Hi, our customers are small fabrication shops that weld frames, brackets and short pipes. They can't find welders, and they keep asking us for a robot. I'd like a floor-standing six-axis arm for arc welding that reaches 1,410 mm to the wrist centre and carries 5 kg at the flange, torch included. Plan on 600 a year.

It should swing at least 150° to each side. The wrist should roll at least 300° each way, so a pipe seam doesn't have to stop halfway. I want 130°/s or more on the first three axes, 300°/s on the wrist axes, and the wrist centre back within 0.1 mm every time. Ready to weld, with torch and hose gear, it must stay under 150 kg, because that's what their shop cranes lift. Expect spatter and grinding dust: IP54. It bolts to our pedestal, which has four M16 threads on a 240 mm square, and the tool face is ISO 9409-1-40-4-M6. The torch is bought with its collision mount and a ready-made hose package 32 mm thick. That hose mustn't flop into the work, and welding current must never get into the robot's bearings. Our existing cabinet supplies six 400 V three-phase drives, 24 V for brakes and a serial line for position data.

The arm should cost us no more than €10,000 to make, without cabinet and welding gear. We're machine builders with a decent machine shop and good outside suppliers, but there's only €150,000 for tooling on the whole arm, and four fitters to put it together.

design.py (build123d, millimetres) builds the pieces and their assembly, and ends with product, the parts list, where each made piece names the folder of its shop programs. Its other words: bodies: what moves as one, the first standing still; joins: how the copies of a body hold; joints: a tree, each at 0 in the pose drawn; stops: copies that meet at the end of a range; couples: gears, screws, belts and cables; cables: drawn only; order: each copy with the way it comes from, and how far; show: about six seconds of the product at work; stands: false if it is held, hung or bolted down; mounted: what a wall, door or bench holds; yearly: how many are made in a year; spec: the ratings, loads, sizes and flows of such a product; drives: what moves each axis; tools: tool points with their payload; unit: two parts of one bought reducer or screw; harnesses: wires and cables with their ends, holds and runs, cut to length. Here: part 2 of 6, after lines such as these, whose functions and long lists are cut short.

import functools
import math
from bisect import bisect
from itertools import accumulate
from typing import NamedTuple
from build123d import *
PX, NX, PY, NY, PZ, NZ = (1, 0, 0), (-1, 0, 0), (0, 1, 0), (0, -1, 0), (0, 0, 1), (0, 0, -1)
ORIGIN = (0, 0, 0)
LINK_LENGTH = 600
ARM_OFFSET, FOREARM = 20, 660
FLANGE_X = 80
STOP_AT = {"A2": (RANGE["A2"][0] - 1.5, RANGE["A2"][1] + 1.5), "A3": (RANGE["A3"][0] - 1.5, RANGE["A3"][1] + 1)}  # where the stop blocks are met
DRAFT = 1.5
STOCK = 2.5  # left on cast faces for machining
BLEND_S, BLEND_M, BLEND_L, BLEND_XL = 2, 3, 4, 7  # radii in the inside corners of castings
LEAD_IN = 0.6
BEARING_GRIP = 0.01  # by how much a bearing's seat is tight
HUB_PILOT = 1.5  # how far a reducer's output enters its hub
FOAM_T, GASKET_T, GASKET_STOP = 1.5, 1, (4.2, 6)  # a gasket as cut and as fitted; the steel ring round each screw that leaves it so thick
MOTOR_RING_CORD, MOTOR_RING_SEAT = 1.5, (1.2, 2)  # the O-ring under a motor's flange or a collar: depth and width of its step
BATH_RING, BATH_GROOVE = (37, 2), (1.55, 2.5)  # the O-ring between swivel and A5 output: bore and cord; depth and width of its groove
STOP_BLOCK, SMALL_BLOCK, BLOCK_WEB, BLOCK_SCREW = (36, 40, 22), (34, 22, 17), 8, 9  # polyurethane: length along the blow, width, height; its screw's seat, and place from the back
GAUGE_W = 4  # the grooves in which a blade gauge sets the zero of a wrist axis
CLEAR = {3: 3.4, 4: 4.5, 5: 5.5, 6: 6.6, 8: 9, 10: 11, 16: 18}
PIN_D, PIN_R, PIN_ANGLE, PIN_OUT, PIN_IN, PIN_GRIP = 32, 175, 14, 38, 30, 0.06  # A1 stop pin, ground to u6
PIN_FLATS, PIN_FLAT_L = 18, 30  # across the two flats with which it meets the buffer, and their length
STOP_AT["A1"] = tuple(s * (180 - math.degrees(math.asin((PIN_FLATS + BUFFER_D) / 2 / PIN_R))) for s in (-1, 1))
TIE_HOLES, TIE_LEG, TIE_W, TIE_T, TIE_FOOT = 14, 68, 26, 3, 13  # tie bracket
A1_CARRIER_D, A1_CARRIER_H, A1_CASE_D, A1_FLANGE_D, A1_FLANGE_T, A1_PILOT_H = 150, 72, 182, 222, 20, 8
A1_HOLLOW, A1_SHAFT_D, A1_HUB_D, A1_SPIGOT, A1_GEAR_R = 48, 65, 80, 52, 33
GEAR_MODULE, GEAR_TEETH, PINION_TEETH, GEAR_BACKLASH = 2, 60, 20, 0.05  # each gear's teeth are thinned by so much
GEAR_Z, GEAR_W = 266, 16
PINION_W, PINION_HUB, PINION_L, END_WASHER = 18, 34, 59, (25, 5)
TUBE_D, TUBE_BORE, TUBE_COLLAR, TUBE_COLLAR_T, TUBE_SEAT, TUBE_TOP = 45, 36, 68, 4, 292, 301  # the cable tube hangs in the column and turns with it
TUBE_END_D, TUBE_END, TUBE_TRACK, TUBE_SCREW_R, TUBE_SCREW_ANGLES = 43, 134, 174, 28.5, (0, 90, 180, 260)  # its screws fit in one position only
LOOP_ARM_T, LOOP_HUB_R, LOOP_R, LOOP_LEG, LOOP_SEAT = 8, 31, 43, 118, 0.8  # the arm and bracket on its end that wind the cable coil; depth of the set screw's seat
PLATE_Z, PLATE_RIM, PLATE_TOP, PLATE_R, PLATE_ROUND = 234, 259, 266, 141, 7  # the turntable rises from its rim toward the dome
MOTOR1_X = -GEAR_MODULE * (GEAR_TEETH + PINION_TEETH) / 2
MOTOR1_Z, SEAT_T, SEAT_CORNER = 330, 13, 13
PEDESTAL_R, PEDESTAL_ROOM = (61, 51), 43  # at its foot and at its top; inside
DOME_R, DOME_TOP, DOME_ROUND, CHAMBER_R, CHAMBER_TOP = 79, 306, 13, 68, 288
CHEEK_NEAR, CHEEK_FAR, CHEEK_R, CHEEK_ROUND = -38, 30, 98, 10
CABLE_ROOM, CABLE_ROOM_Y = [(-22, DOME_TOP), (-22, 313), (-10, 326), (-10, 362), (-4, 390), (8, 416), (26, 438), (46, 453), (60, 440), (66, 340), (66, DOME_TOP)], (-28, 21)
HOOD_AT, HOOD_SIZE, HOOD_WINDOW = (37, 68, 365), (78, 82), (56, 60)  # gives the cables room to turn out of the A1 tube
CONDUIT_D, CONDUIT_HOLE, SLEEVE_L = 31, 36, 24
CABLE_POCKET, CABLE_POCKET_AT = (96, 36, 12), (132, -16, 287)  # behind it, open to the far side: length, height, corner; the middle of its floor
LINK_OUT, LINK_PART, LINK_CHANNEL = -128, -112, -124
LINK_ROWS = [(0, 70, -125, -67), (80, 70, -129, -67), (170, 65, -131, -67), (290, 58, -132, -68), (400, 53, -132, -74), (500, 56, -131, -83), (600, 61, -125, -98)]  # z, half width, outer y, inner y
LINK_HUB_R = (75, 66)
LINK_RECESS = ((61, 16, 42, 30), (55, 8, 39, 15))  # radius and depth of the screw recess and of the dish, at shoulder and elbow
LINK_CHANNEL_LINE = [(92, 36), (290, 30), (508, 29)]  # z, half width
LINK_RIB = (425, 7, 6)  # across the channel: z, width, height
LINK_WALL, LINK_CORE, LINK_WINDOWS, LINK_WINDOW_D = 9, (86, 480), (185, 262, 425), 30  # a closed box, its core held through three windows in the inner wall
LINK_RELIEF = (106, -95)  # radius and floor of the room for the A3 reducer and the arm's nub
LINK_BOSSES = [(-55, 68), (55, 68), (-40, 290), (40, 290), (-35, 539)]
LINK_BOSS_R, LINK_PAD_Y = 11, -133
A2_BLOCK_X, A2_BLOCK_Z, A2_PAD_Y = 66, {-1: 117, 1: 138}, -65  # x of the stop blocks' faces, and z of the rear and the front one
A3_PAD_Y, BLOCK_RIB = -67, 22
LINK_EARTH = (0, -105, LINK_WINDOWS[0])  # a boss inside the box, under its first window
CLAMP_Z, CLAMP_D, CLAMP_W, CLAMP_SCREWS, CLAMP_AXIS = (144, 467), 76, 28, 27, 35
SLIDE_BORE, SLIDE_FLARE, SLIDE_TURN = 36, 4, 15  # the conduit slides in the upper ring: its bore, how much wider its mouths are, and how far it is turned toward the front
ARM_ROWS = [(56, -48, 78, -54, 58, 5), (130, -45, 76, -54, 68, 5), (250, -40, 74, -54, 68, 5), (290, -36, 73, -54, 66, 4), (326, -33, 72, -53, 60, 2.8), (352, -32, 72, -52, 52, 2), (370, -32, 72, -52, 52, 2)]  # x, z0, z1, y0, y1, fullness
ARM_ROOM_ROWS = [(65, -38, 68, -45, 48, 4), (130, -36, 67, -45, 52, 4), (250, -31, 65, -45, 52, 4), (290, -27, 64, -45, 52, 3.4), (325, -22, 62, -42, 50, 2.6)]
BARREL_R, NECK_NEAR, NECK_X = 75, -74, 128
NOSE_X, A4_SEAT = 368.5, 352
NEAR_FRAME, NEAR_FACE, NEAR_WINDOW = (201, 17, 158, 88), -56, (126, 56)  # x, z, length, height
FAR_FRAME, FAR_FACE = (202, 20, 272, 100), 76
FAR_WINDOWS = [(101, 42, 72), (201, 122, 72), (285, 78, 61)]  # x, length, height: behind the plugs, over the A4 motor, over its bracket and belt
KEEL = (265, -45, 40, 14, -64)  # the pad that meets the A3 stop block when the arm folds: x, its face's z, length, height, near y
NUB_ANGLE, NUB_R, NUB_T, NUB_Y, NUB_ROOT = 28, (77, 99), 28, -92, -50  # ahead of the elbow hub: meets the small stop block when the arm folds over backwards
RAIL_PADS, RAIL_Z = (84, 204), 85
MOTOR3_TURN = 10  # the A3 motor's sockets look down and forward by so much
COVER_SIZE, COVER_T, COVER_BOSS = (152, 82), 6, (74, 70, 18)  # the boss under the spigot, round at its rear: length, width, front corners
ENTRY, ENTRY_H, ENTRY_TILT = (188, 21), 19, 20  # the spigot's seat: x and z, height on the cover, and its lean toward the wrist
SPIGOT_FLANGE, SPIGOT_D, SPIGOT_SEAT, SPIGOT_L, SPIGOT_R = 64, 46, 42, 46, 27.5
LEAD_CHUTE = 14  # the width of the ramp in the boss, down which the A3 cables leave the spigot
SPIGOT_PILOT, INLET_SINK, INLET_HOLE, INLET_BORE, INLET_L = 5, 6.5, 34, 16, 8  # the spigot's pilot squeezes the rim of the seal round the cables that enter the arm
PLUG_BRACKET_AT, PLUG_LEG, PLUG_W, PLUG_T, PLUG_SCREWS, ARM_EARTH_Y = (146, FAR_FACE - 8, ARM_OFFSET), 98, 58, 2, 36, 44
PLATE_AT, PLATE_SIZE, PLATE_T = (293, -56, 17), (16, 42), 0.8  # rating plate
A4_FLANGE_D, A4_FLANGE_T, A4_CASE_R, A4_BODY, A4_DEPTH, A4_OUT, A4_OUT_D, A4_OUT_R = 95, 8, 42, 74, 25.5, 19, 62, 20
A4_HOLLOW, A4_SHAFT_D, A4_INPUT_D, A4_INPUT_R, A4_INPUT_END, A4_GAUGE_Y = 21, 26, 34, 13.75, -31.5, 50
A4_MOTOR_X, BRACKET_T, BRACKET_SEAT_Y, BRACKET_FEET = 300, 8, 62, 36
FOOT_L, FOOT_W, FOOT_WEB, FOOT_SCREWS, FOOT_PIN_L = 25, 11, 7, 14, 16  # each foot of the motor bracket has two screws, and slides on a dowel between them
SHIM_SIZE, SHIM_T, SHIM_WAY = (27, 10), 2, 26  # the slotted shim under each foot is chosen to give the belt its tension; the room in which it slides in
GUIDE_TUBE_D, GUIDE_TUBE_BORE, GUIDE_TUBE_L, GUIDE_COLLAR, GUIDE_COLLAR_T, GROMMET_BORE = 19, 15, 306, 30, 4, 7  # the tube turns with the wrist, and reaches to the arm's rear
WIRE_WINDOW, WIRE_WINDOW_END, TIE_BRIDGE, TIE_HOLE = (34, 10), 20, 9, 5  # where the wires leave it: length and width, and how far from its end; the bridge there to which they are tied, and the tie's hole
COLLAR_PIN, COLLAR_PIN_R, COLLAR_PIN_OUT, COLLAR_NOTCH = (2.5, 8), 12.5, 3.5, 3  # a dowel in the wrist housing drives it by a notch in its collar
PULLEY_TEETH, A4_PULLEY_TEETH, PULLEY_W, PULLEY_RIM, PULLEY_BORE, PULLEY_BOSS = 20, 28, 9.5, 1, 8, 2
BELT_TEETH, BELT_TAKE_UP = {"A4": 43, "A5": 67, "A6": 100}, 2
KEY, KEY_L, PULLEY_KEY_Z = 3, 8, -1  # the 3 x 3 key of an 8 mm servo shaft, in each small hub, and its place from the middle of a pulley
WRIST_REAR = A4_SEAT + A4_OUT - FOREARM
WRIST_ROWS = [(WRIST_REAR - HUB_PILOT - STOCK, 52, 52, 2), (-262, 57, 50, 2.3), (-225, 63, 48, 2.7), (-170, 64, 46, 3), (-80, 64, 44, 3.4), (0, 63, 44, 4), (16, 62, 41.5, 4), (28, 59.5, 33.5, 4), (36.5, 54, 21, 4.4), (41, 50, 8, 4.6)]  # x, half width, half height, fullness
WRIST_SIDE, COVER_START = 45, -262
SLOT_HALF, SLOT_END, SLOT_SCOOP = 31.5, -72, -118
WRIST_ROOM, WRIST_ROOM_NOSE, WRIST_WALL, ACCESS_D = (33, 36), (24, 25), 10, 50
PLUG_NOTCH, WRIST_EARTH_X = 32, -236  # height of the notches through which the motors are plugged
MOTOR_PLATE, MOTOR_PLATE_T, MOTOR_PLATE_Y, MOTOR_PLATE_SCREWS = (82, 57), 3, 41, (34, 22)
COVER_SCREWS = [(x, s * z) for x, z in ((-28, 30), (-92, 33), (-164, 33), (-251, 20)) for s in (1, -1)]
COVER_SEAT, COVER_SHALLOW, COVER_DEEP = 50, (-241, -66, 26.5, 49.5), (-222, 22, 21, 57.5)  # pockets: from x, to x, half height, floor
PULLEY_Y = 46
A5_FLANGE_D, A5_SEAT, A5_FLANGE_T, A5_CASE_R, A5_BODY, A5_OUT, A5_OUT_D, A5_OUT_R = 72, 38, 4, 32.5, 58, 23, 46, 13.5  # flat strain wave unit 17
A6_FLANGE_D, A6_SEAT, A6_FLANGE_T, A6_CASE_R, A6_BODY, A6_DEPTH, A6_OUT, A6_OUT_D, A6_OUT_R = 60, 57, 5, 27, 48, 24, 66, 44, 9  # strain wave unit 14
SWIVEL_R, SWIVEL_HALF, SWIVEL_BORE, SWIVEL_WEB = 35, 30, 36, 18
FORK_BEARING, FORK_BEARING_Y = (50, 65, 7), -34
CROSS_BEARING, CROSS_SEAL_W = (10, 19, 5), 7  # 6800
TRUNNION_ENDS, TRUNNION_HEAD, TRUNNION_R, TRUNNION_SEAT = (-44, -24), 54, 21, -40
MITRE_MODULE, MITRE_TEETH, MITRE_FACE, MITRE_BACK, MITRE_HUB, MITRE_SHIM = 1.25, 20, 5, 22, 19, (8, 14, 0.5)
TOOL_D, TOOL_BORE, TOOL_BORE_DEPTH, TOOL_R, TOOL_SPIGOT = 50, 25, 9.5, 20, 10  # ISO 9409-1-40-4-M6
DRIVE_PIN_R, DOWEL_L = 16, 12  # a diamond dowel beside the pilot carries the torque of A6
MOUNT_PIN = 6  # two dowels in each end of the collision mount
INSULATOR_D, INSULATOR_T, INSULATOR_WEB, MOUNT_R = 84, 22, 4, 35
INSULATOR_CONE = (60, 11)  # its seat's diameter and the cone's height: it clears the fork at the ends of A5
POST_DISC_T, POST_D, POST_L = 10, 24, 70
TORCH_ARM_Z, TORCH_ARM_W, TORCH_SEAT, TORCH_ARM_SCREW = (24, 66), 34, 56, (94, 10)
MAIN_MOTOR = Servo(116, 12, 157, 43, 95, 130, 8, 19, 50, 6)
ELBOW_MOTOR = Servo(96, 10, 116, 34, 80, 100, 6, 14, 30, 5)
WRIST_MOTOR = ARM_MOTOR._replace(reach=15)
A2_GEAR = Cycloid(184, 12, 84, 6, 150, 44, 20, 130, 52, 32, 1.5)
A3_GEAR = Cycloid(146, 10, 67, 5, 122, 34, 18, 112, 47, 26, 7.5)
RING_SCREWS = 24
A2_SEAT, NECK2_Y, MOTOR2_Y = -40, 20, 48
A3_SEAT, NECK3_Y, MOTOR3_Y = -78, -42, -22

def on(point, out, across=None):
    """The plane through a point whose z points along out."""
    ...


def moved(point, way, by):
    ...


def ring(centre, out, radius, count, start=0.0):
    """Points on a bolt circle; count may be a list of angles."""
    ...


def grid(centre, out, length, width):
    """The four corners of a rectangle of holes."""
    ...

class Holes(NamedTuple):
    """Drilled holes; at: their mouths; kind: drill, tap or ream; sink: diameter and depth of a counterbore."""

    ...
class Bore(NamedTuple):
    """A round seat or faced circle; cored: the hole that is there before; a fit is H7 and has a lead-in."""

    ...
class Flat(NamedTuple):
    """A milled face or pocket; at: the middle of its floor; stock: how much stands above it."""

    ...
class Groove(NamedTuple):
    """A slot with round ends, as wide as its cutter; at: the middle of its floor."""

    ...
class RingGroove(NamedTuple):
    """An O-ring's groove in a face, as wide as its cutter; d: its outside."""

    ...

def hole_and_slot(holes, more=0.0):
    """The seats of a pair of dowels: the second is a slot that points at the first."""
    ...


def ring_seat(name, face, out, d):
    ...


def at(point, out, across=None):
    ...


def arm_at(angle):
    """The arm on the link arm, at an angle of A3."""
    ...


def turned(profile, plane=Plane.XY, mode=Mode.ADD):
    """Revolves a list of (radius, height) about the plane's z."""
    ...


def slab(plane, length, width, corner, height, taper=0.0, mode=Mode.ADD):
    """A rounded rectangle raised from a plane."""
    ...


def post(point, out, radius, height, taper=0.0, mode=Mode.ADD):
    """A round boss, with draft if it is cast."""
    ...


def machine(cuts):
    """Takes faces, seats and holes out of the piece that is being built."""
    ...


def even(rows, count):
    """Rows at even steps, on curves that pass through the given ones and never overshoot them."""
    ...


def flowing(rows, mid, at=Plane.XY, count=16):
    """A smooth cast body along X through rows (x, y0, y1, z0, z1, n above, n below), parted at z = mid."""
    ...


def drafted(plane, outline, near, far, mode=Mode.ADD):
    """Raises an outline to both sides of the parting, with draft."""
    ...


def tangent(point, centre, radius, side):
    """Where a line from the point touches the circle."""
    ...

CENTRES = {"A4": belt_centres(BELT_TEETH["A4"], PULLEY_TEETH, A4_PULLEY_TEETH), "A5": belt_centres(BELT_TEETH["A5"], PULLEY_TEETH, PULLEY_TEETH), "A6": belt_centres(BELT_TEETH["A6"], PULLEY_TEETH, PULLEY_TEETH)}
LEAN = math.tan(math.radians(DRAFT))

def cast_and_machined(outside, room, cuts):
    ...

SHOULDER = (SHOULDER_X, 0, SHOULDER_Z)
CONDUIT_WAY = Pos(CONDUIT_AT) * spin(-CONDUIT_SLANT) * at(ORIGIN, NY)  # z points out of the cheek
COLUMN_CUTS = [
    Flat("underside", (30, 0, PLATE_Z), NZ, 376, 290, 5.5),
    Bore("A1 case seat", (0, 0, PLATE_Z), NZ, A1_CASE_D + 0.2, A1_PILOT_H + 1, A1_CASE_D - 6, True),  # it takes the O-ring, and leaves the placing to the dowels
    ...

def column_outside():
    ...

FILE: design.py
@functools.cache
def column_room():
    with BuildPart() as core:
        seat, way = A1_CASE_D / 2 - 3, TUBE_BORE / 2 - 1
        turned([(0, PLATE_Z - 35), (seat, PLATE_Z - 34), (seat, PLATE_Z + 14), (seat - 3, PLATE_Z + 17), (CHAMBER_R + 3, PLATE_Z + 17), (CHAMBER_R, PLATE_Z + 20), (CHAMBER_R, CHAMBER_TOP - 3), (CHAMBER_R - 3, CHAMBER_TOP), (way, CHAMBER_TOP), (way, DOME_TOP + 2), (0, DOME_TOP + 2)])
        turned([(0, PLATE_Z + 12), (PEDESTAL_ROOM - 4, PLATE_Z + 12), (PEDESTAL_ROOM, PLATE_Z + 16), (PEDESTAL_ROOM, MOTOR1_Z + 25), (0, MOTOR1_Z + 26)], on((MOTOR1_X, 0, 0), PZ))
        with BuildSketch(Plane.XZ.offset(-CABLE_ROOM_Y[0])):
            Polygon(*CABLE_ROOM, align=None)
        extrude(amount=CABLE_ROOM_Y[1] - CABLE_ROOM_Y[0], dir=PY)
        slab(on((HOOD_AT[0], 0, HOOD_AT[2]), PY), *HOOD_WINDOW, 12, HOOD_AT[1] + STOCK)
        bore, neck = A2_GEAR.body / 2 - 3, MAIN_MOTOR.pilot / 2 - 2.5
        turned([(0, A2_SEAT - 28), (bore - 1, A2_SEAT - 28), (bore, A2_SEAT - STOCK), (bore, NECK2_Y - 6), (bore - 6, NECK2_Y), (neck, NECK2_Y), (neck, MOTOR2_Y + STOCK), (neck - 1, MOTOR2_Y + 28), (0, MOTOR2_Y + 28)], on(SHOULDER, PY))
        with Locations(CONDUIT_WAY * Pos(0, 0, -SLEEVE_L / 2)):
            Cylinder(CONDUIT_HOLE / 2, 2 * CONDUIT_HOLE)
        slab(on(CABLE_POCKET_AT, PY), *CABLE_POCKET, CHEEK_FAR + BLEND_XL - CABLE_POCKET_AT[1])
    return core.part


def make_column():
    return cast_and_machined(column_outside(), column_room(), COLUMN_CUTS)


# ================================================================ link arm
HUB_FACES = (A2_SEAT - A2_GEAR.out, A3_SEAT - A3_GEAR.out)
HUB_HOLES = [Holes(f"{name} hub screws", ring((0, LINK_OUT + recess[1], z), NY, gear.out_r, RING_SCREWS, 7.5), NY, CLEAR[gear.screw], face - LINK_OUT - recess[1], through=True)
             for name, z, gear, recess, face in zip(("shoulder", "elbow"), (0, LINK_LENGTH), (A2_GEAR, A3_GEAR), LINK_RECESS, HUB_FACES)]
HUB_FILLERS = [Holes(f"{name} oil filler", [(0, LINK_OUT + recess[3], z)], NY, 10, face - LINK_OUT - recess[3], "tap", True, (15, 2), 1) for name, z, recess, face in zip(("A2", "A3"), (0, LINK_LENGTH), LINK_RECESS, HUB_FACES)]
CLAMP_PLACES = [Pos(0, LINK_PAD_Y - CLAMP_AXIS, z) * Rot(0, turn, 0) for z, turn in zip(CLAMP_Z, (0, SLIDE_TURN))]
CLAMP_HOLES = Holes("conduit clamp threads", [tuple(round(v, 3) for v in (place * Pos(s * CLAMP_SCREWS, CLAMP_AXIS, 0)).position) for place in CLAMP_PLACES for s in (-1, 1)], NY, 6, 13, "tap")
FIXTURE_HOLES = Holes("fixture holes", [(0, LINK_PAD_Y, z) for z in CLAMP_Z], NY, CLEAR[6], A2_PAD_Y - LINK_PAD_Y, through=True)  # under the conduit clamps; the link arm's earth wire enters by the lower one
ZERO_HOLES = [Holes(f"{name} zero bush seat", [(x, LINK_PAD_Y, z)], NY, 8, depth, "ream", True) for name, (x, z), depth in (("A2", LINK_BOSSES[0], LINK_ROWS[0][3] - LINK_PAD_Y), ("A3", LINK_BOSSES[4], LINK_RELIEF[1] - LINK_PAD_Y))]
NUB = Rot(0, -NUB_ANGLE, 0)  # on the arm: x points outward, and the face lies on z = 0
BLOCKS = [  # size and place of each stop block, x toward the blow: A2 back and forward, A3 back and folded
    *[(STOP_BLOCK, at((s * (A2_BLOCK_X - STOP_BLOCK[0] / 2), A2_PAD_Y, z), PY, (s, 0, 0))) for s, z in A2_BLOCK_Z.items()],
    (SMALL_BLOCK, arm_at(STOP_AT["A3"][0]) * NUB * at((sum(NUB_R) / 2, LINK_RELIEF[1], SMALL_BLOCK[0] / 2), PY, NZ)),
    (STOP_BLOCK, arm_at(STOP_AT["A3"][1]) * at((KEEL[0], A3_PAD_Y, KEEL[1] - STOP_BLOCK[0] / 2), PY, PZ)),
]
BLOCK_HOLES = [Holes("stop block thread", [tuple(round(v, 3) for v in (place * Pos(BLOCK_SCREW - size[0] / 2, 0, 0)).position)], PY, 6, 13 if size == STOP_BLOCK else 14.5, "tap", size == STOP_BLOCK) for size, place in BLOCKS]
LINK_EARTH_HOLE = Holes("earth thread", [LINK_EARTH], PY, 6, 14, "tap", False, (20, 2))
LINK_CUTS = [
    *[cut for name, z, gear, radius, face in zip(("shoulder", "elbow"), (0, LINK_LENGTH), (A2_GEAR, A3_GEAR), LINK_HUB_R, HUB_FACES) for cut in (
        Bore(f"{name} hub face", (0, face + HUB_PILOT + STOCK, z), PY, 2 * radius + 4, STOCK),
        Bore(f"{name} hub pilot", (0, face + HUB_PILOT, z), PY, gear.out_d, HUB_PILOT, 0, True))],
    *[Bore(f"{name} screw recess", (0, LINK_OUT - 2, z), NY, 2 * r[0], r[1] + 2, 2 * r[2] - 4) for name, z, r in zip(("shoulder", "elbow"), (0, LINK_LENGTH), LINK_RECESS)],
    *[Flat("clamp pad", (0, LINK_PAD_Y, z), NY, CLAMP_D + 20, CLAMP_W + 32, STOCK, 10) for z in CLAMP_Z],
    *HUB_HOLES, *HUB_FILLERS, CLAMP_HOLES, FIXTURE_HOLES, *ZERO_HOLES, *BLOCK_HOLES, LINK_EARTH_HOLE,
]


ALONG_LINK = Plane(origin=ORIGIN, x_dir=PZ, z_dir=PY)


@functools.cache
def link_outside():
    beam = flowing([(z, -half, half, outer, inner, 7, 2.8) for z, half, outer, inner in LINK_ROWS], LINK_PART, ALONG_LINK)
    with BuildPart() as casting:
        add(beam)
        with BuildSketch(Plane.XZ.offset(-LINK_CHANNEL)) as channel:  # the channel in which the conduit lies
            Polygon(*[(half, z) for z, half in LINK_CHANNEL_LINE], *[(-half, z) for z, half in LINK_CHANNEL_LINE[::-1]], align=None)
            ends = channel.vertices().group_by(Axis.Y)
            fillet(ends[0] + ends[-1], 14)
        extrude(amount=20, dir=NY, taper=-12, mode=Mode.SUBTRACT)
        fillet(casting.edges(Select.LAST).filter_by_position(Axis.Y, LINK_CHANNEL - 0.1, LINK_CHANNEL + 0.1), BLEND_L)
        radius, floor = LINK_RELIEF
        turned([(0, floor), (radius, floor), (radius + 20, floor + 30), (0, floor + 30)], on((0, 0, LINK_LENGTH), PY), Mode.SUBTRACT)
        for z, radius, (recess, depth, dish, dish_depth), face in zip((0, LINK_LENGTH), LINK_HUB_R, LINK_RECESS, HUB_FACES):
            inner = face + HUB_PILOT + STOCK
            with BuildSketch(Plane.XY.offset(z)) as hub:
                Polygon((0, inner), (radius - (inner - LINK_PART) * LEAN, inner), (radius, LINK_PART), (radius - 1.5, LINK_OUT), (0, LINK_OUT), align=None)
                fillet(hub.vertices().group_by(Axis.Y)[0].sort_by(Axis.X)[-1], 6)
            revolve(axis=Axis((0, 0, z), PY))
            floor = LINK_OUT + depth - 2
            turned([(0, LINK_OUT - 8), (recess - 1.5, LINK_OUT - 8), (recess - 2.5, floor), (dish + 0.5, floor), (dish - 1, LINK_OUT + dish_depth - 3), (dish - 4, LINK_OUT + dish_depth), (0, LINK_OUT + dish_depth)], on((0, 0, z), PY), Mode.SUBTRACT)
        for x, z in LINK_BOSSES:
            post((x, LINK_PART - 2, z), NY, LINK_BOSS_R + 1, LINK_PART - 2 - LINK_PAD_Y, 3)
            fillet(casting.edges(Select.NEW), BLEND_S)
        for place in CLAMP_PLACES:
            slab(Plane(place * at((0, CLAMP_AXIS + LINK_PART - 2 - LINK_PAD_Y, 0), NY)), CLAMP_D + 2, CLAMP_W + 4, 6, LINK_PART - 2 - LINK_PAD_Y + STOCK, 3)
        z, width, height = LINK_RIB
        slab(on((0, LINK_CHANNEL + 1, z), NY), 2 * LINK_CHANNEL_LINE[1][1] + 6, width, 2, height + 1, 10)
        length, width, height = STOP_BLOCK  # a pad under each block, and a rib behind it
        rear, front = A2_BLOCK_Z.values()
        slab(on((0, A2_PAD_Y - 20, (rear + front) / 2), PY), 2 * A2_BLOCK_X - 8, width + 4 + front - rear, 5, 20, DRAFT)
        slab(on((0, A2_PAD_Y, rear), PY), 2 * (A2_BLOCK_X - length), width, 4, height - 2, DRAFT)
        slab(Plane(BLOCKS[3][1] * Pos(-BLOCK_RIB / 2 - 4, 0, -20)), length + BLOCK_RIB - 4, width + 4, 5, 20, DRAFT)
        for (length, width, height), place in BLOCKS[1:]:
            slab(Plane(place * Pos(-(length + BLOCK_RIB) / 2, 0, 0)), BLOCK_RIB, width, 4, height - 2, DRAFT)
    return casting.part


@functools.cache
def link_room():
    rows = [(z, LINK_WALL - half, half - LINK_WALL, LINK_CHANNEL + LINK_WALL, inner - LINK_WALL, 5, 5) for z, half, _, inner in even(LINK_ROWS, 76) if LINK_CORE[0] <= z <= LINK_CORE[1]]
    with BuildPart() as core:
        add(flowing(rows, LINK_PART + LINK_WALL, ALONG_LINK, 8))
        for z in LINK_WINDOWS:
            post((0, LINK_PART + LINK_WALL, z), PY, LINK_WINDOW_D / 2 + 1, 55, DRAFT)
        post((0, LINK_CHANNEL, LINK_EARTH[2]), PY, 14, LINK_EARTH[1] - LINK_CHANNEL, 15, Mode.SUBTRACT)
    return core.part


def make_link_arm():
    return cast_and_machined(link_outside(), link_room(), LINK_CUTS)


# ================================================================ arm
NEAR_AT, FAR_AT = (NEAR_FRAME[0], NEAR_FACE, NEAR_FRAME[1]), (FAR_FRAME[0], FAR_FACE, FAR_FRAME[1])
CASE3_HOLES = Holes("A3 case threads", ring((0, A3_SEAT, 0), NY, A3_GEAR.case_r, RING_SCREWS, A3_GEAR.start), NY, 5, 12, "tap")
MOTOR3_HOLES = Holes("A3 motor threads", ring((0, MOTOR3_Y, 0), PY, ELBOW_MOTOR.circle / 2, 4, 45 - MOTOR3_TURN), PY, 6, 12, "tap")
CASE4_HOLES = Holes("A4 case threads", ring((A4_SEAT, 0, ARM_OFFSET), PX, A4_CASE_R, 12), PX, 3, 9.5, "tap")
NEAR_HOLES = Holes("side cover threads", grid(NEAR_AT, NY, COVER_SIZE[0] - 14, COVER_SIZE[1] - 14), NY, 4, 8.5, "tap")
FAR_HOLES = Holes("lid threads", [(FAR_FRAME[0] + x * (FAR_FRAME[2] / 2 - 9), FAR_FACE, FAR_FRAME[1] + z * (FAR_FRAME[3] / 2 - 8)) for x in (-1, -1 / 3, 1 / 3, 1) for z in (-1, 1)], PY, 4, 8, "tap")
FOOT_X = A4_MOTOR_X + BRACKET_T - FOOT_L / 2
FOOT_THREADS = Holes("motor bracket threads", grid((FOOT_X, BRACKET_SEAT_Y, ARM_OFFSET), PY, FOOT_SCREWS, 2 * BRACKET_FEET), PY, 4, 9, "tap")
FOOT_PINS = Holes("motor bracket dowel holes", [(FOOT_X, BRACKET_SEAT_Y, ARM_OFFSET + s * BRACKET_FEET) for s in (-1, 1)], PY, 4, FOOT_PIN_L - SHIM_T - FOOT_WEB, "ream")
GRIP_SEAT = moved(PLUG_BRACKET_AT, NY, PLUG_T)
PLUG_BRACKET_HOLES = Holes("plug bracket threads", [(GRIP_SEAT[0] - TIE_FOOT, GRIP_SEAT[1], ARM_OFFSET + s * PLUG_SCREWS / 2) for s in (-1, 1)], PY, 5, 15, "tap", True)
RAIL_HOLES = Holes("hose rail threads", [(x, y, RAIL_Z) for x in RAIL_PADS for y in (-34, 12)], PZ, 6, 11, "tap")
DRAIN3_HOLE = Holes("A3 oil drain", [(-58, MOTOR3_Y, 0)], PY, 10, 13, "tap", False, (15, 3), 1)
ARM_CUTS = [
    Bore("A3 face", (0, A3_SEAT - STOCK, 0), NY, 2 * BARREL_R + 4, STOCK, A3_GEAR.body - 6),
    Bore("A3 case pilot", (0, A3_SEAT, 0), NY, A3_GEAR.body, A3_GEAR.depth + 1, A3_GEAR.body - 6, True),
    Bore("A3 motor pilot", (0, NECK3_Y, 0), NY, ELBOW_MOTOR.pilot, MOTOR3_Y + 0.5 - NECK3_Y, ELBOW_MOTOR.pilot - 5, True),
    Flat("side cover face", moved(NEAR_AT, PX, 2), NY, NEAR_FRAME[2] + 4, NEAR_FRAME[3] + 6, STOCK, 10),
    CASE3_HOLES, NEAR_HOLES,
    Flat("A3 motor face", (-2, MOTOR3_Y, 0), PY, 104, 104, STOCK, 10),
    ring_seat("A3 motor", (0, MOTOR3_Y, 0), PY, ELBOW_MOTOR.pilot),
    Bore("A3 motor pilot", (0, MOTOR3_Y - MOTOR_RING_SEAT[0], 0), PY, ELBOW_MOTOR.pilot, LEAD_IN, ELBOW_MOTOR.pilot, True),
    Flat("lid face", FAR_AT, PY, FAR_FRAME[2] + 20, FAR_FRAME[3] + 20, STOCK),
    Flat("motor bracket seat", (FOOT_X - SHIM_WAY / 2 - 1, BRACKET_SEAT_Y, ARM_OFFSET), PY, FOOT_L + SHIM_WAY + 12, 2 * BRACKET_FEET + FOOT_W + 2, FAR_FACE - BRACKET_SEAT_Y, 5.5),
    Flat("plug bracket pocket", moved(GRIP_SEAT, NX, 14), PY, 28, PLUG_W + 3, FAR_FACE - GRIP_SEAT[1], 3.5),
    MOTOR3_HOLES, FAR_HOLES, FOOT_THREADS, FOOT_PINS, PLUG_BRACKET_HOLES, DRAIN3_HOLE,
    Holes("A3 oil way", DRAIN3_HOLE.at, PY, 6, MOTOR3_Y - NECK3_Y + 1, through=True),
    Groove("A4 gauge groove", (NOSE_X - 3, A4_GAUGE_Y, ARM_OFFSET), PY, PX, 18, GAUGE_W, 3),
    Bore("nose face", (NOSE_X + STOCK, 0, ARM_OFFSET), PX, 110, STOCK, A4_FLANGE_D - 5),
    Bore("A4 flange recess", (NOSE_X, 0, ARM_OFFSET), PX, A4_FLANGE_D + 1, NOSE_X - A4_SEAT, A4_BODY - 6),
    Bore("A4 case pilot", (A4_SEAT, 0, ARM_OFFSET), PX, A4_BODY, A4_DEPTH + 3, A4_BODY - 6, True),
    CASE4_HOLES,
    *[Flat("rail pad", (x, -10, RAIL_Z), PZ, 36, 90, 3.5, 10) for x in RAIL_PADS],
    RAIL_HOLES,
]


def arm_rows(rows):
    return [(x, z0, z1, -y1, -y0, n, n) for x, z0, z1, y0, y1, n in rows]

@functools.cache
def arm_outside():
    rows = arm_rows(ARM_ROWS)
    rows[-1] = (NOSE_X + STOCK, *rows[-1][1:])
    with BuildSketch(Plane.XZ.offset(-MOTOR3_Y + 2)) as neck:  # elbow barrel, running out into the arm's side
        upper, lower = (NECK_X, 62), (NECK_X, -32)
        crown, keel = tangent(upper, (0, 0), BARREL_R, 1), tangent(lower, (0, 0), BARREL_R, -1)
        with BuildLine():
            ThreePointArc(crown, (-BARREL_R, 0), keel)
            Polyline(keel, lower, upper, crown)
        make_face()
    with BuildPart() as casting:
        extrude(neck.sketch, amount=MOTOR3_Y - 2 - NECK_NEAR, dir=NY, taper=DRAFT)
        with BuildSketch(Plane.XY):
            Polygon((BARREL_R + 4, NECK_NEAR), (BARREL_R + 4, NECK_NEAR - 10), (NECK_X + 10, NECK_NEAR - 10), (NECK_X + 10, -42), align=None)
        extrude(amount=BARREL_R + 10, both=True, mode=Mode.SUBTRACT)
        post((0, NECK_NEAR + 2, 0), NY, BARREL_R - 1.6, NECK_NEAR + 2 - A3_SEAT + STOCK, DRAFT)
        slab(on((0, MOTOR3_Y - 4, 0), PY), ELBOW_MOTOR.side + 2, ELBOW_MOTOR.side + 2, 12, 4 + STOCK, DRAFT)
        add(flowing(rows, 0, Plane.XZ, 36))
        fillet(casting.edges(Select.NEW), BLEND_M)
        with BuildSketch(Plane.XY):  # draft on the rear wall
            Polygon((rows[0][0], 0), (rows[0][0] + 80 * LEAN, 80), (0, 80), (0, 0), align=None)
        extrude(amount=100, both=True, mode=Mode.SUBTRACT)
        slab(on(moved(NEAR_AT, PY, 24), NY), NEAR_FRAME[2] + 1, NEAR_FRAME[3] + 1, 10, 24 + STOCK, DRAFT)
        fillet(casting.edges(Select.NEW), BLEND_S)
        slab(on(moved(FAR_AT, NY, FAR_FACE - 8), PY), FAR_FRAME[2] + 3, FAR_FRAME[3] + 3, 10, FAR_FACE - 8 + STOCK, DRAFT)
        fillet(casting.edges(Select.NEW), BLEND_M)
        x, face, length, height, near = KEEL
        with BuildSketch(Plane.XZ) as keel:
            with Locations((x, face - (height + near * LEAN) / 2 + height)):
                RectangleRounded(length + 2, height - near * LEAN, 3)
        drafted(Plane.XZ, keel.sketch, -near, 4)
        slab(Plane(NUB * at((sum(NUB_R) / 2, NUB_ROOT, -NUB_T / 2), NY)), NUB_R[1] - NUB_R[0], NUB_T + 2, 4, NUB_ROOT - NUB_Y, DRAFT)
        slab(on(moved(PLATE_AT, PY, 14), NY), PLATE_SIZE[0] + 5, PLATE_SIZE[1] + 5, 3, 14, 3)
        for x in RAIL_PADS:
            with BuildSketch(Plane.XZ) as pad:
                with Locations((x, RAIL_Z - 11)):
                    RectangleRounded(24, 29, 4)
            drafted(Plane.XZ, pad.sketch, 42, 22)
            fillet(casting.edges(Select.NEW), BLEND_S)
    return casting.part


@functools.cache
def arm_room():
    with BuildPart() as core:
        add(flowing(arm_rows(ARM_ROOM_ROWS), 0, Plane.XZ, 10))
        slab(on(moved(NEAR_AT, PY, 30), NY), *NEAR_WINDOW, 10, 30 + STOCK)
        for x, length, height in FAR_WINDOWS:
            slab(on((x, FAR_FACE - 60, FAR_FRAME[1]), PY), length, height, 8, 60 + STOCK)
        turned([(0, 315), (A4_BODY / 2 - 3, 315), (A4_BODY / 2 - 3, A4_SEAT + STOCK), (A4_FLANGE_D / 2 - 2.5, A4_SEAT + STOCK), (A4_FLANGE_D / 2 - 2.5, NOSE_X + 28), (0, NOSE_X + 29)], on((0, 0, ARM_OFFSET), PX))
        bore, neck = A3_GEAR.body / 2 - 3, ELBOW_MOTOR.pilot / 2 - 2.5
        turned([(0, A3_SEAT - 26), (bore - 1, A3_SEAT - 26), (bore, A3_SEAT - STOCK), (bore, NECK3_Y - 1), (bore - 1, NECK3_Y), (neck, NECK3_Y), (neck, MOTOR3_Y + STOCK), (0, MOTOR3_Y + STOCK)], on(ORIGIN, PY))
    return core.part


def make_arm():
    return cast_and_machined(arm_outside(), arm_room(), ARM_CUTS)


COVER_HOLES = Holes("screw holes", grid((0, 0, COVER_T + 1), PZ, COVER_SIZE[0] - 14, COVER_SIZE[1] - 14), PZ, CLEAR[4], COVER_T + 1, through=True, sink=(8, 3))
SIDE_COVER_CUTS = [Flat("joint face", ORIGIN, NZ, COVER_SIZE[0] + 20, COVER_SIZE[1] + 20, STOCK), COVER_HOLES]
ENTRY_SEAT = Pos(ENTRY[0] - NEAR_FRAME[0], ENTRY[1] - NEAR_FRAME[1], ENTRY_H) * Rot(0, ENTRY_TILT, 0)
SPIGOT_HOLES = Holes("spigot threads", ring(ORIGIN, PZ, SPIGOT_R, 4, 45), PZ, 4, 7, "tap")
INLET_AT = (0, 0, -INLET_SINK)
ENTRY_CUTS = [  # from the middle of the spigot's seat
    Bore("spigot face", (0, 0, 2), PZ, SPIGOT_FLANGE + 2, 2),
    Bore("spigot seat", ORIGIN, PZ, SPIGOT_SEAT, INLET_SINK, 0, True),
    Bore("inlet seal seat", INLET_AT, PZ, INLET_HOLE, ENTRY_H + 1.5),
    SPIGOT_HOLES,
]


@functools.cache
def side_cover_outside():
    (x, y, _), (length, width, corner) = ENTRY_SEAT.position, COVER_BOSS
    with BuildPart() as boss:
        with BuildSketch(on((x, y, 0), PZ)) as plan:
            Circle(width / 2)
            Rectangle(length - width / 2, width, align=(Align.MIN, Align.CENTER))
            fillet(plan.vertices().group_by(Axis.X)[-1], corner)
        extrude(amount=2 * ENTRY_H, taper=2)
        split(bisect_by=Plane(ENTRY_SEAT).offset(2), keep=Keep.BOTTOM)
        fillet(boss.faces().sort_by(Axis.Z)[-1].edges(), 2)
        slab(on((x, y - SPIGOT_SEAT / 2 - 3, ENTRY_H), (0, -1, 1)), LEAD_CHUTE, 2 * width, 0, ENTRY_H, -20, Mode.SUBTRACT)
    with BuildPart() as casting:
        slab(Plane.XY.offset(-STOCK), *COVER_SIZE, 8, COVER_T + STOCK, 3)
        fillet(casting.edges().group_by(Axis.Z)[-1], 2)
        add(boss.part)
    return casting.part


def make_side_cover():
    seated = ENTRY_SEAT * cast_and_machined(ENTRY_SEAT.inverse() * side_cover_outside(), None, ENTRY_CUTS)
    return cast_and_machined(seated, None, SIDE_COVER_CUTS)


# ================================================================ wrist
SIDES = {"A5": 1, "A6": -1}  # the side of the wrist on which each belt runs
OUT4_HOLES = Holes("A4 output screws", ring((WRIST_REAR, 0, 0), NX, A4_OUT_R, 8, 22.5), NX, CLEAR[4], WRIST_WALL, through=True)
CASE5_HOLES = Holes("A5 case threads", ring((0, A5_SEAT, 0), PY, A5_CASE_R, 12, 15), PY, 3, A5_SEAT - SLOT_HALF, "tap", True)
PLATE_HOLES = {axis: Holes(f"{axis} motor plate threads", grid((-CENTRES[axis], s * MOTOR_PLATE_Y, 0), (0, s, 0), *[2 * v for v in MOTOR_PLATE_SCREWS]), (0, s, 0), 4, MOTOR_PLATE_Y - SLOT_HALF, "tap") for axis, s in SIDES.items()}
WRIST_COVER_HOLES = {s: Holes("cover threads", [(x, s * WRIST_SIDE, z) for x, z in COVER_SCREWS], (0, s, 0), 4, 8.5, "tap") for s in (1, -1)}
WRIST_EARTH_HOLE = Holes("earth thread", [(WRIST_EARTH_X, -MOTOR_PLATE_Y, 0)], NY, 4, MOTOR_PLATE_Y - WRIST_ROOM[0], "tap", True)
COLLAR_PIN_HOLE = Holes("guide tube dowel hole", [(WRIST_REAR + GUIDE_COLLAR_T, -COLLAR_PIN_R, 0)], NX, COLLAR_PIN[0], WRIST_WALL - GUIDE_COLLAR_T, "ream", True)
WINDOW_L = WRIST_MOTOR.side + 2 * BELT_TAKE_UP + 1
MOTOR_GAP = -(CENTRES["A5"] + CENTRES["A6"]) / 2
FAR_WINDOW = {1: (WRIST_EARTH_X - 5, WINDOW_L / 2 - CENTRES["A6"]), -1: (-WINDOW_L / 2 - CENTRES["A5"], WINDOW_L / 2 - CENTRES["A5"])}  # in each side: round the other motor's end, from x to x
WRIST_CUTS = [
    *[cut for axis, s in SIDES.items() for cut in (
        Flat("cover shoulder", (COVER_START + 16, s * WRIST_SIDE, 0), (0, s, 0), 32, 110, 14, 10),
        Flat("cover face", (-90, s * WRIST_SIDE, 0), (0, s, 0), 330, 126, 3.5),
        Flat(f"{axis} motor plate recess", (-CENTRES[axis], s * MOTOR_PLATE_Y, 0), (0, s, 0), MOTOR_PLATE[0] + 2 * BELT_TAKE_UP + 1, MOTOR_PLATE[1] + 1, WRIST_SIDE - MOTOR_PLATE_Y, 3.5),
        Flat(f"{axis} motor window", (-CENTRES[axis], s * (WRIST_ROOM[0] - 1), 0), (0, s, 0), WINDOW_L, WRIST_MOTOR.side + 1, MOTOR_PLATE_Y - WRIST_ROOM[0] + 1, 3.5),
        Flat("window round the other motor", (sum(FAR_WINDOW[s]) / 2, s * (WRIST_ROOM[0] - 1), 0), (0, s, 0), FAR_WINDOW[s][1] - FAR_WINDOW[s][0], WRIST_MOTOR.side + 1, WRIST_SIDE - WRIST_ROOM[0] + 1, 3.5),
        Flat("plug notch", (MOTOR_GAP, s * (WRIST_ROOM[0] - 1), 0), (0, s, 0), 36, PLUG_NOTCH, WRIST_SIDE - WRIST_ROOM[0] + 1, 5.5),
        PLATE_HOLES[axis], WRIST_COVER_HOLES[s])],
    Bore("A5 flange recess", (0, WRIST_SIDE, 0), PY, A5_FLANGE_D + 0.6, WRIST_SIDE - A5_SEAT, A5_BODY - 6),
    Bore("A5 case pilot", (0, A5_SEAT, 0), PY, A5_BODY, A5_SEAT - SLOT_HALF + 0.5, A5_BODY - 6, True),
    CASE5_HOLES,
    Bore("fork bearing seat", (0, -WRIST_SIDE, 0), NY, FORK_BEARING[1] - BEARING_GRIP, WRIST_SIDE - SLOT_HALF + 0.5, A5_BODY - 6, True),  # no shoulder: the A5 unit alone holds the swivel along its axis
    WRIST_EARTH_HOLE,
    Bore("rear face", (WRIST_REAR - HUB_PILOT - STOCK, 0, 0), NX, 112, STOCK),
    Bore("A4 output pilot", (WRIST_REAR - HUB_PILOT, 0, 0), NX, A4_OUT_D, HUB_PILOT, 0, True),
    Bore("guide tube collar seat", (WRIST_REAR, 0, 0), NX, GUIDE_COLLAR, GUIDE_COLLAR_T, 0, True),
    Holes("grommet seat", [(WRIST_REAR, 0, 0)], NX, GUIDE_TUBE_D, WRIST_WALL, through=True),
    OUT4_HOLES, COLLAR_PIN_HOLE,
    Groove("A4 gauge groove", (WRIST_REAR + 1, A4_GAUGE_Y, 0), PY, PX, 20, GAUGE_W, 6),
    Groove("A5 gauge groove", (WRIST_ROWS[-1][0] - 2.5, SLOT_HALF, 0), PX, PY, 12, GAUGE_W, 3),
    Holes("driver access", [(SLOT_END + 1, 0, 0)], PX, ACCESS_D, 10, through=True),
]


@functools.cache
def wrist_skin():
    return flowing([(x, -y, y, -z, z, n, n) for x, y, z, n in WRIST_ROWS], 0, count=34)


def drafted_end(x, side=-1):
    """Takes off what lies behind a face at x that leans by 1.1 degrees from z = 0, toward one side."""
    lean = side * 70 * math.tan(math.radians(1.1))
    with BuildSketch(Plane.XZ) as behind:
        Polygon((x, 0), (x + lean, 70), (x - 20, 70), (x - 20, -70), (x + lean, -70), align=None)
    extrude(behind.sketch, amount=90, both=True, mode=Mode.SUBTRACT)


@functools.cache
def wrist_outside():
    with BuildPart() as casting:
        add(wrist_skin())
        for s in (1, -1):
            with BuildPart(mode=Mode.SUBTRACT):  # the step in which a cover lies
                with BuildSketch(Plane.YZ.offset(COVER_START)):
                    Polygon((s * (WRIST_SIDE + 3), 0), (s * (WRIST_SIDE + 1.5), 60), (s * 80, 60), (s * 80, -60), (s * (WRIST_SIDE + 1.5), -60), align=None)
                extrude(amount=330, dir=PX)
                drafted_end(COVER_START + 3)
        drafted_end(WRIST_ROWS[0][0], 1)
        for s in (1, -1):  # the fork's slot, scooped where the swivel dips into it
            for z, end, corner in ((0, SLOT_END, 5), (28, SLOT_END - 0.8, 5), (52, SLOT_SCOOP, 26)):
                with BuildSketch(Plane.XY.offset(s * z)):
                    with Locations(((end + 80) / 2, 0)):
                        RectangleRounded(80 - end, 2 * (SLOT_HALF + z * LEAN), corner)
            loft(ruled=True, mode=Mode.SUBTRACT)
    return casting.part


@functools.cache
def wrist_room():
    half, high = WRIST_ROOM
    with BuildPart() as core:
        with BuildSketch(Plane.XZ) as outline:
            rear, front, (run, nose) = WRIST_REAR + WRIST_WALL, SLOT_END - 8, WRIST_ROOM_NOSE
            Polygon((rear, -high), (front - run, -high), (front, -nose), (front, nose), (front - run, high), (rear, high), align=None)
            fillet(outline.vertices().group_by(Axis.X)[0], 5)
        extrude(amount=half, both=True)
        for axis in SIDES:  # each motor's windows run on into the core's prints
            slab(on((-CENTRES[axis], -WRIST_SIDE - 28, 0), PY), WRIST_MOTOR.side - 1, WRIST_MOTOR.side - 4, 6, 2 * (WRIST_SIDE + 28))
        with Locations(on(ORIGIN, PY).location):
            Cylinder(A5_BODY / 2 - 3, 2 * WRIST_SIDE + 50)
    return core.part


def make_wrist_housing():
    return cast_and_machined(wrist_outside(), wrist_room(), WRIST_CUTS)


COVER_FACE = WRIST_SIDE + GASKET_T
COVER_SCREW_HOLES = Holes("screw holes", [(x, 62, z) for x, z in COVER_SCREWS], PY, CLEAR[4], 62 - COVER_FACE, through=True, sink=(7.5, 62 - COVER_SEAT))
COVER_POCKETS = [Flat(name, ((x0 + x1) / 2, floor, 0), NY, x1 - x0, 2 * half, floor - COVER_FACE, corner)
                 for name, (x0, x1, half, floor), corner in (("room for the screw heads", COVER_SHALLOW, 7.5), ("room for belt and pulleys", COVER_DEEP, 14))]
WRIST_COVER_CUTS = [Flat("joint face", (-108, COVER_FACE, 0), NY, 340, 100, 2), *COVER_POCKETS, COVER_SCREW_HOLES]


@functools.cache
def wrist_cover_outside():
    with BuildPart() as casting:
        add(wrist_skin())
        with BuildSketch(Plane.XY):
            Polygon((COVER_START + 0.7, COVER_FACE - 2), (60, COVER_FACE - 2), (60, 70), (COVER_START + 1.4, 70), align=None)
        extrude(amount=60, both=True, mode=Mode.INTERSECT)
    return casting.part


def make_wrist_cover():
    return cast_and_machined(wrist_cover_outside(), None, WRIST_COVER_CUTS)


OUT5_HOLES = Holes("A5 output screws", ring((0, A5_OUT, 0), PY, A5_OUT_R, 8, 22.5), PY, CLEAR[4], A5_OUT - SWIVEL_WEB, through=True)
TRUNNION_THREADS = Holes("trunnion threads", ring((0, -SWIVEL_HALF, 0), NY, TRUNNION_R, 6, 30), NY, 3, 7.5, "tap")
CASE6_HOLES = Holes("A6 case threads", ring((A6_SEAT, 0, 0), PX, A6_CASE_R, 8, 22.5), PX, 3, 8.5, "tap")
FILLER6_HOLE = Holes("mitre gear oil filler", [(-SWIVEL_R, 0, 0)], NX, 10, SWIVEL_R - SWIVEL_BORE / 2 + 2, "tap", True, (15, 4), 1)
SWIVEL_CUTS = [
    Flat("trunnion face", (8, -SWIVEL_HALF, 0), NY, 120, 90, 3.5),
    Bore("trunnion seat", (0, -SWIVEL_HALF, 0), NY, SWIVEL_BORE, 8, SWIVEL_BORE - 6, True),
    Bore("mitre gear room", (0, 8 - SWIVEL_HALF, 0), NY, SWIVEL_BORE - 1, SWIVEL_HALF + SWIVEL_WEB - 8, SWIVEL_BORE - 6),
    TRUNNION_THREADS,
    Flat("gear face", (8, SWIVEL_HALF, 0), PY, 120, 90, 3.5),
    Bore("A5 case clearance", (0, SWIVEL_HALF, 0), PY, A5_BODY + 2, SWIVEL_HALF - A5_OUT - 2),
    Bore("A5 output seat", (0, A5_OUT + 2, 0), PY, A5_OUT_D, 2, 0, True),
    RingGroove("O-ring groove", (0, A5_OUT, 0), PY, BATH_RING[0] + 2 * BATH_RING[1], *BATH_GROOVE),  # round the screws, whose holes open into the mitre gears' oil
    OUT5_HOLES,
    Groove("A5 and A6 gauge groove", (A6_SEAT - 5, SWIVEL_HALF - 2.5, 0), PY, PX, 20, GAUGE_W, 2.5),
    Bore("nose face", (A6_SEAT + STOCK, 0, 0), PX, A6_FLANGE_D + 6, STOCK, A6_BODY - 6),
    Bore("A6 case pilot", (A6_SEAT, 0, 0), PX, A6_BODY, A6_DEPTH + 1, A6_BODY - 6, True),
    CASE6_HOLES, FILLER6_HOLE,
]


@functools.cache
def swivel_outside():
    with BuildPart() as casting:
        wide = SWIVEL_HALF + 3
        turned([(0, -wide), (SWIVEL_R - 5, -wide), (SWIVEL_R, 5 - wide), (SWIVEL_R, wide - 5), (SWIVEL_R - 5, wide), (0, wide)], on(ORIGIN, PY))
        post(ORIGIN, PX, SWIVEL_HALF + 1, A6_SEAT + STOCK)
        fillet(casting.edges(Select.NEW), BLEND_M)
        with BuildPart(mode=Mode.INTERSECT):
            with BuildSketch() as plan:
                Rectangle(2 * (A6_SEAT + STOCK), 2 * wide)
            drafted(Plane.XY, plan.sketch, SWIVEL_R + 1, SWIVEL_R + 1)
    return casting.part


@functools.cache
def swivel_room():
    with BuildPart() as core:
        post((0, SWIVEL_WEB - 2, 0), NY, SWIVEL_BORE / 2 - 3, SWIVEL_WEB + SWIVEL_HALF + 20)
        step = A6_SEAT - A6_DEPTH + 1
        turned([(0, 0), (14.5, 0), (14.5, step), (A6_BODY / 2 - 3, step), (A6_BODY / 2 - 3, A6_SEAT + 24), (0, A6_SEAT + 25)], on(ORIGIN, PX))
    return core.part


def make_swivel():
    return cast_and_machined(swivel_outside(), swivel_room(), SWIVEL_CUTS)


# ================================================================ turned pieces; profiles are (radius, height), outside first
def involute_tooth(module, teeth, backlash):
    """One flank from root to tip, as (radius, half angle)."""
    pitch = module * teeth / 2
    base, inv = pitch * math.cos(math.radians(20)), lambda a: math.tan(a) - a
    half = lambda r: (math.pi * module / 2 - backlash) / (2 * pitch) + inv(math.radians(20)) - inv(math.acos(min(base / r, 1)))
    root, tip = pitch - 1.25 * module, pitch + module
    start = max(base, root)
    return [(r, half(r)) for r in [root] * (root < start) + [start + (tip - start) * k / 4 for k in range(5)]]


def cut_teeth(teeth, z0, z1):
    """Takes the gaps of a spur gear out of its blank; a tooth stands on +x."""
    flank, step = involute_tooth(GEAR_MODULE, teeth, GEAR_BACKLASH), 2 * math.pi / teeth
    polar = lambda r, a: (r * math.cos(a), r * math.sin(a))
    left, right = [polar(r, a) for r, a in flank], [polar(r, step - a) for r, a in flank]
    with BuildSketch() as gap:
        with BuildLine():
            Spline(*left[-5:])
            Polyline(left[-1], polar(flank[-1][0] + 1, step / 2), right[-1])
            Spline(*right[:-6:-1])
            Polyline(*right[-5::-1], *left[:-4])
        make_face()
    with BuildSketch(Plane.XY.offset(z0)) as gaps:
        with PolarLocations(0, teeth):
            add(gap.sketch)
    extrude(gaps.sketch, amount=z1 - z0, dir=PZ, mode=Mode.SUBTRACT)


def stepped(steps, bores=(), edge=0.4):
    """The outside and inside lines of a turned piece from lists of (diameter, from, to), with its edges broken."""
    def line(rows, sign):
        points = []
        for k, (d, z0, z1) in enumerate(rows):
            r, before, after = d / 2, rows[k - 1][0] if k else None, rows[k + 1][0] if k + 1 < len(rows) else None
            points += [(r - sign * edge, z0), (r, z0 + edge)] if before is None or sign * (d - before) > 2 * edge else [(r, z0)]
            points += [(r, z1 - edge), (r - sign * edge, z1)] if after is None or sign * (d - after) > 2 * edge else [(r, z1)]
        return points
    return line(steps, 1), line(bores, -1) if bores else [(0, steps[0][1]), (0, steps[-1][2])]


def parted_ring(bore, outside, height, edge=0.2):
    """The lines of a ring that is finished in one chucking and parted off."""
    return [[(r, 0), (r, height - edge), (r + way * edge, height)] for r, way in ((outside / 2, -1), (bore / 2, 1))]


def turned_piece(lines, cuts=()):
    with BuildPart() as piece:
        turned(lines[0] + lines[1][::-1])
        machine(cuts)
    return piece.part


COLLAR_Z = TUBE_SEAT - TUBE_COLLAR_T
CABLE_TUBE = stepped([(TUBE_END_D - 0.05, TUBE_END, TUBE_END + LOOP_ARM_T), (TUBE_D, TUBE_END + LOOP_ARM_T, TUBE_TRACK), (TUBE_D + 1, TUBE_TRACK, COLLAR_Z), (TUBE_COLLAR, COLLAR_Z, TUBE_SEAT), (TUBE_D - 0.03, TUBE_SEAT, TUBE_TOP)],
                     [(TUBE_BORE, TUBE_END, TUBE_TOP)], 0.5)
TUBE_HOLES = Holes("screw holes", ring((0, 0, TUBE_SEAT), PZ, TUBE_SCREW_R, TUBE_SCREW_ANGLES), PZ, CLEAR[4], TUBE_COLLAR_T, through=True)
SCREW_SEAT = Groove("seat of the set screw", (TUBE_END_D / 2 - LOOP_SEAT, 0, TUBE_END + LOOP_ARM_T / 2), PX, PZ, 5, 4, LOOP_SEAT)
CENTRE_GEAR = stepped([(GEAR_MODULE * (GEAR_TEETH + 2), 0, GEAR_W)], [(A1_SPIGOT, 0, GEAR_W)])
CENTRE_GEAR_HOLES = Holes("screw holes", ring((0, 0, GEAR_W), PZ, A1_GEAR_R, 8), PZ, CLEAR[5], GEAR_W, through=True, sink=(9.5, 5.5))
PINION = stepped([(GEAR_MODULE * (PINION_TEETH + 2), 0, PINION_W), (PINION_HUB, PINION_W, PINION_L)], [(MAIN_MOTOR.shaft, 0, PINION_L)])
KEYWAY_TOP = MAIN_MOTOR.shaft / 2 + 2.8  # DIN 6885
GUIDE_TUBE = stepped([(GUIDE_COLLAR - 0.1, 0, GUIDE_COLLAR_T), (GUIDE_TUBE_D, GUIDE_COLLAR_T, GUIDE_TUBE_L)], [(GUIDE_TUBE_BORE, 0, GUIDE_TUBE_L)], 0.6)
WINDOW_Z, NOTCH_FLOOR = GUIDE_TUBE_L - WIRE_WINDOW_END - WIRE_WINDOW[0] / 2, COLLAR_PIN_R - COLLAR_NOTCH / 2 - 0.5
GUIDE_TUBE_CUTS = [Groove("window for the wires", (GUIDE_TUBE_BORE / 4, 0, WINDOW_Z), PX, PZ, *WIRE_WINDOW, GUIDE_TUBE_D / 2 - GUIDE_TUBE_BORE / 4),
                   Groove("notch for the dowel", (NOTCH_FLOOR, 0, GUIDE_COLLAR_T / 2), PX, PZ, GUIDE_COLLAR_T + COLLAR_NOTCH + 1, COLLAR_NOTCH, GUIDE_COLLAR / 2 - NOTCH_FLOOR),
                   Holes("hole for the tie", [(GUIDE_TUBE_D / 2, 0, GUIDE_TUBE_L - TIE_BRIDGE - TIE_HOLE / 2)], PX, TIE_HOLE, GUIDE_TUBE_D, through=True)]
TRUNNION_IN, TRUNNION_OUT = -TRUNNION_ENDS[1], -TRUNNION_ENDS[0]
TRUNNION_LIP = TRUNNION_OUT - 1.5
BEARING_END = FORK_BEARING[2] - FORK_BEARING_Y
TRUNNION = stepped([(SWIVEL_BORE - 0.03, TRUNNION_IN, SWIVEL_HALF), (FORK_BEARING[0] + BEARING_GRIP, SWIVEL_HALF, BEARING_END), (TRUNNION_HEAD, BEARING_END, TRUNNION_OUT)],
                   [(CROSS_BEARING[1] - BEARING_GRIP, TRUNNION_IN, TRUNNION_LIP), (CROSS_BEARING[1] - 2, TRUNNION_LIP, TRUNNION_OUT)], 0.3)
TRUNNION_HOLES = Holes("screw holes", ring((0, 0, TRUNNION_OUT), PZ, TRUNNION_R, 6, 30), PZ, CLEAR[3], TRUNNION_OUT - SWIVEL_HALF, through=True, sink=(6, TRUNNION_OUT + TRUNNION_SEAT))
TRUNNION_GROOVE = (SWIVEL_BORE - 2.5, TRUNNION_IN + 2, 2)  # of its O-ring: diameter, from z, width
BEARING_SPACER = parted_ring(FORK_BEARING[0] + 0.1, TRUNNION_HEAD, -FORK_BEARING_Y - SWIVEL_HALF)
SHAFT_SPACER_T = (TRUNNION_LIP - TRUNNION_IN - 2 * CROSS_BEARING[2] - CROSS_SEAL_W) / 2  # one on each side of the seal keeps it off the bearings' turning rings
SHAFT_SPACER = parted_ring(CROSS_BEARING[1] - 2, CROSS_BEARING[1] - 0.1, SHAFT_SPACER_T)
CROSS_SEAL_BACK = TRUNNION_LIP - CROSS_BEARING[2] - SHAFT_SPACER_T
STOP_PIN = stepped([(PIN_D + PIN_GRIP, 0, PIN_OUT + PIN_IN)], edge=0.8)
PIN_CUTS = [Flat("flat", (0, s * PIN_FLATS / 2, PIN_FLAT_L / 2 - 5), (0, s, 0), PIN_D + 16, PIN_FLAT_L + 10, (PIN_D - PIN_FLATS) / 2 + 0.2, 7.5) for s in (-1, 1)]
SHAFT_TIP, MITRE_SEAT = 10, MITRE_BACK + MITRE_SHIM[2]
CROSS_SHAFT = stepped([(PULLEY_BORE - 0.02, SHAFT_TIP, MITRE_SEAT), (12.5, MITRE_SEAT, TRUNNION_IN), (CROSS_BEARING[0] + BEARING_GRIP, TRUNNION_IN, TRUNNION_OUT - 0.2), (PULLEY_BORE - 0.02, TRUNNION_OUT - 0.2, PULLEY_Y + PULLEY_W)], edge=0.3)
MITRE_SCREW_Z, PULLEY_SCREW_Z = MITRE_BACK - 3.5, PULLEY_Y + PULLEY_W / 2
MITRE_KEY_Z = MITRE_BACK - 5
KEY_DEPTH = {6: 3.5, 5: 3, 3: 1.8}  # DIN 6885
KEY_FLOOR, KEY_TOP = PULLEY_BORE / 2 - KEY_DEPTH[KEY], PULLEY_BORE / 2 - KEY_DEPTH[KEY] + KEY
KEYSEATS = [Groove("keyseat", (KEY_FLOOR, 0, z), PX, PZ, KEY_L, KEY, KEY_DEPTH[KEY]) for z in (MITRE_KEY_Z, PULLEY_SCREW_Z + PULLEY_KEY_Z)]
TOOL_T = FLANGE_X - A6_OUT
TOOL_FLANGE = ([(0, -TOOL_T - 2)] + stepped([(TOOL_SPIGOT - 0.02, -TOOL_T - 2, -TOOL_T), (TOOL_D, -TOOL_T, 0)])[0], [(0, -TOOL_BORE_DEPTH), (TOOL_BORE / 2, -TOOL_BORE_DEPTH), (TOOL_BORE / 2, -0.4), (TOOL_BORE / 2 + 0.4, 0)])
TOOL_THREADS = Holes("tool threads", ring(ORIGIN, PZ, TOOL_R, 4, 45), PZ, 6, TOOL_T, "tap", True)
OUT6_HOLES = Holes("A6 output screws", ring((0, 0, -TOOL_BORE_DEPTH), PZ, A6_OUT_R, 6), PZ, CLEAR[3], TOOL_T - TOOL_BORE_DEPTH, through=True)
DRIVE_PIN_HOLES = Holes("dowel hole", ring((0, 0, -TOOL_T), NZ, DRIVE_PIN_R, 1, 90), NZ, 4, DOWEL_L / 2 + 0.5, "ream")
TOOL_FLANGE_CUTS = [TOOL_THREADS, OUT6_HOLES, Holes("pin hole", ring(ORIGIN, PZ, TOOL_R, 1), PZ, 6, 7, "ream"), DRIVE_PIN_HOLES,
                    Groove("A6 gauge groove", (0, TOOL_D / 2 - 2, -TOOL_T + 2), PY, PZ, 14, GAUGE_W, 2)]
INSULATOR = ([(0, -3), (TOOL_BORE / 2 - 0.63, -3), (TOOL_BORE / 2 - 0.03, -2.4), (TOOL_BORE / 2 - 0.03, 0), (INSULATOR_CONE[0] / 2, 0), (INSULATOR_D / 2, INSULATOR_CONE[1]),
              (INSULATOR_D / 2, INSULATOR_T - 0.6), (INSULATOR_D / 2 - 0.6, INSULATOR_T)], [(0, INSULATOR_T)])
INSULATOR_HOLES = Holes("flange screws", ring((0, 0, INSULATOR_T), PZ, TOOL_R, 4, 45), PZ, CLEAR[6], INSULATOR_T, through=True, sink=(13, INSULATOR_T - INSULATOR_WEB))
MOUNT_HOLES = Holes("mount threads", ring((0, 0, INSULATOR_T), PZ, MOUNT_R, 4, 45), PZ, 5, 11, "tap")

MOUNT_PIN_HOLES = Holes("dowel hole", ring((0, 0, INSULATOR_T), PZ, MOUNT_R, 2), PZ, MOUNT_PIN, DOWEL_L / 2 + 0.5, "ream")
INSULATOR_CUTS = [INSULATOR_HOLES, MOUNT_HOLES, *hole_and_slot(MOUNT_PIN_HOLES), Holes("pin hole", ring(ORIGIN, NZ, TOOL_R, 1), NZ, 6, 7, "ream")]
HOLDER_POST = ([(0, 0), (INSULATOR_D / 2 - 1, 0), (INSULATOR_D / 2, 1), (INSULATOR_D / 2, POST_DISC_T - 2), (INSULATOR_D / 2 - 2, POST_DISC_T), (MOUNT_R - 6, POST_DISC_T), (POST_D / 2 + 2, TORCH_ARM_Z[0] - 1), (POST_D / 2, TORCH_ARM_Z[0] + 4), (POST_D / 2, POST_L - 1), (POST_D / 2 - 1, POST_L)], [(0, POST_L)])
POST_HOLES = Holes("screw holes", ring((0, 0, POST_DISC_T), PZ, MOUNT_R, 4), PZ, CLEAR[5], POST_DISC_T, through=True, sink=(9.5, 5))
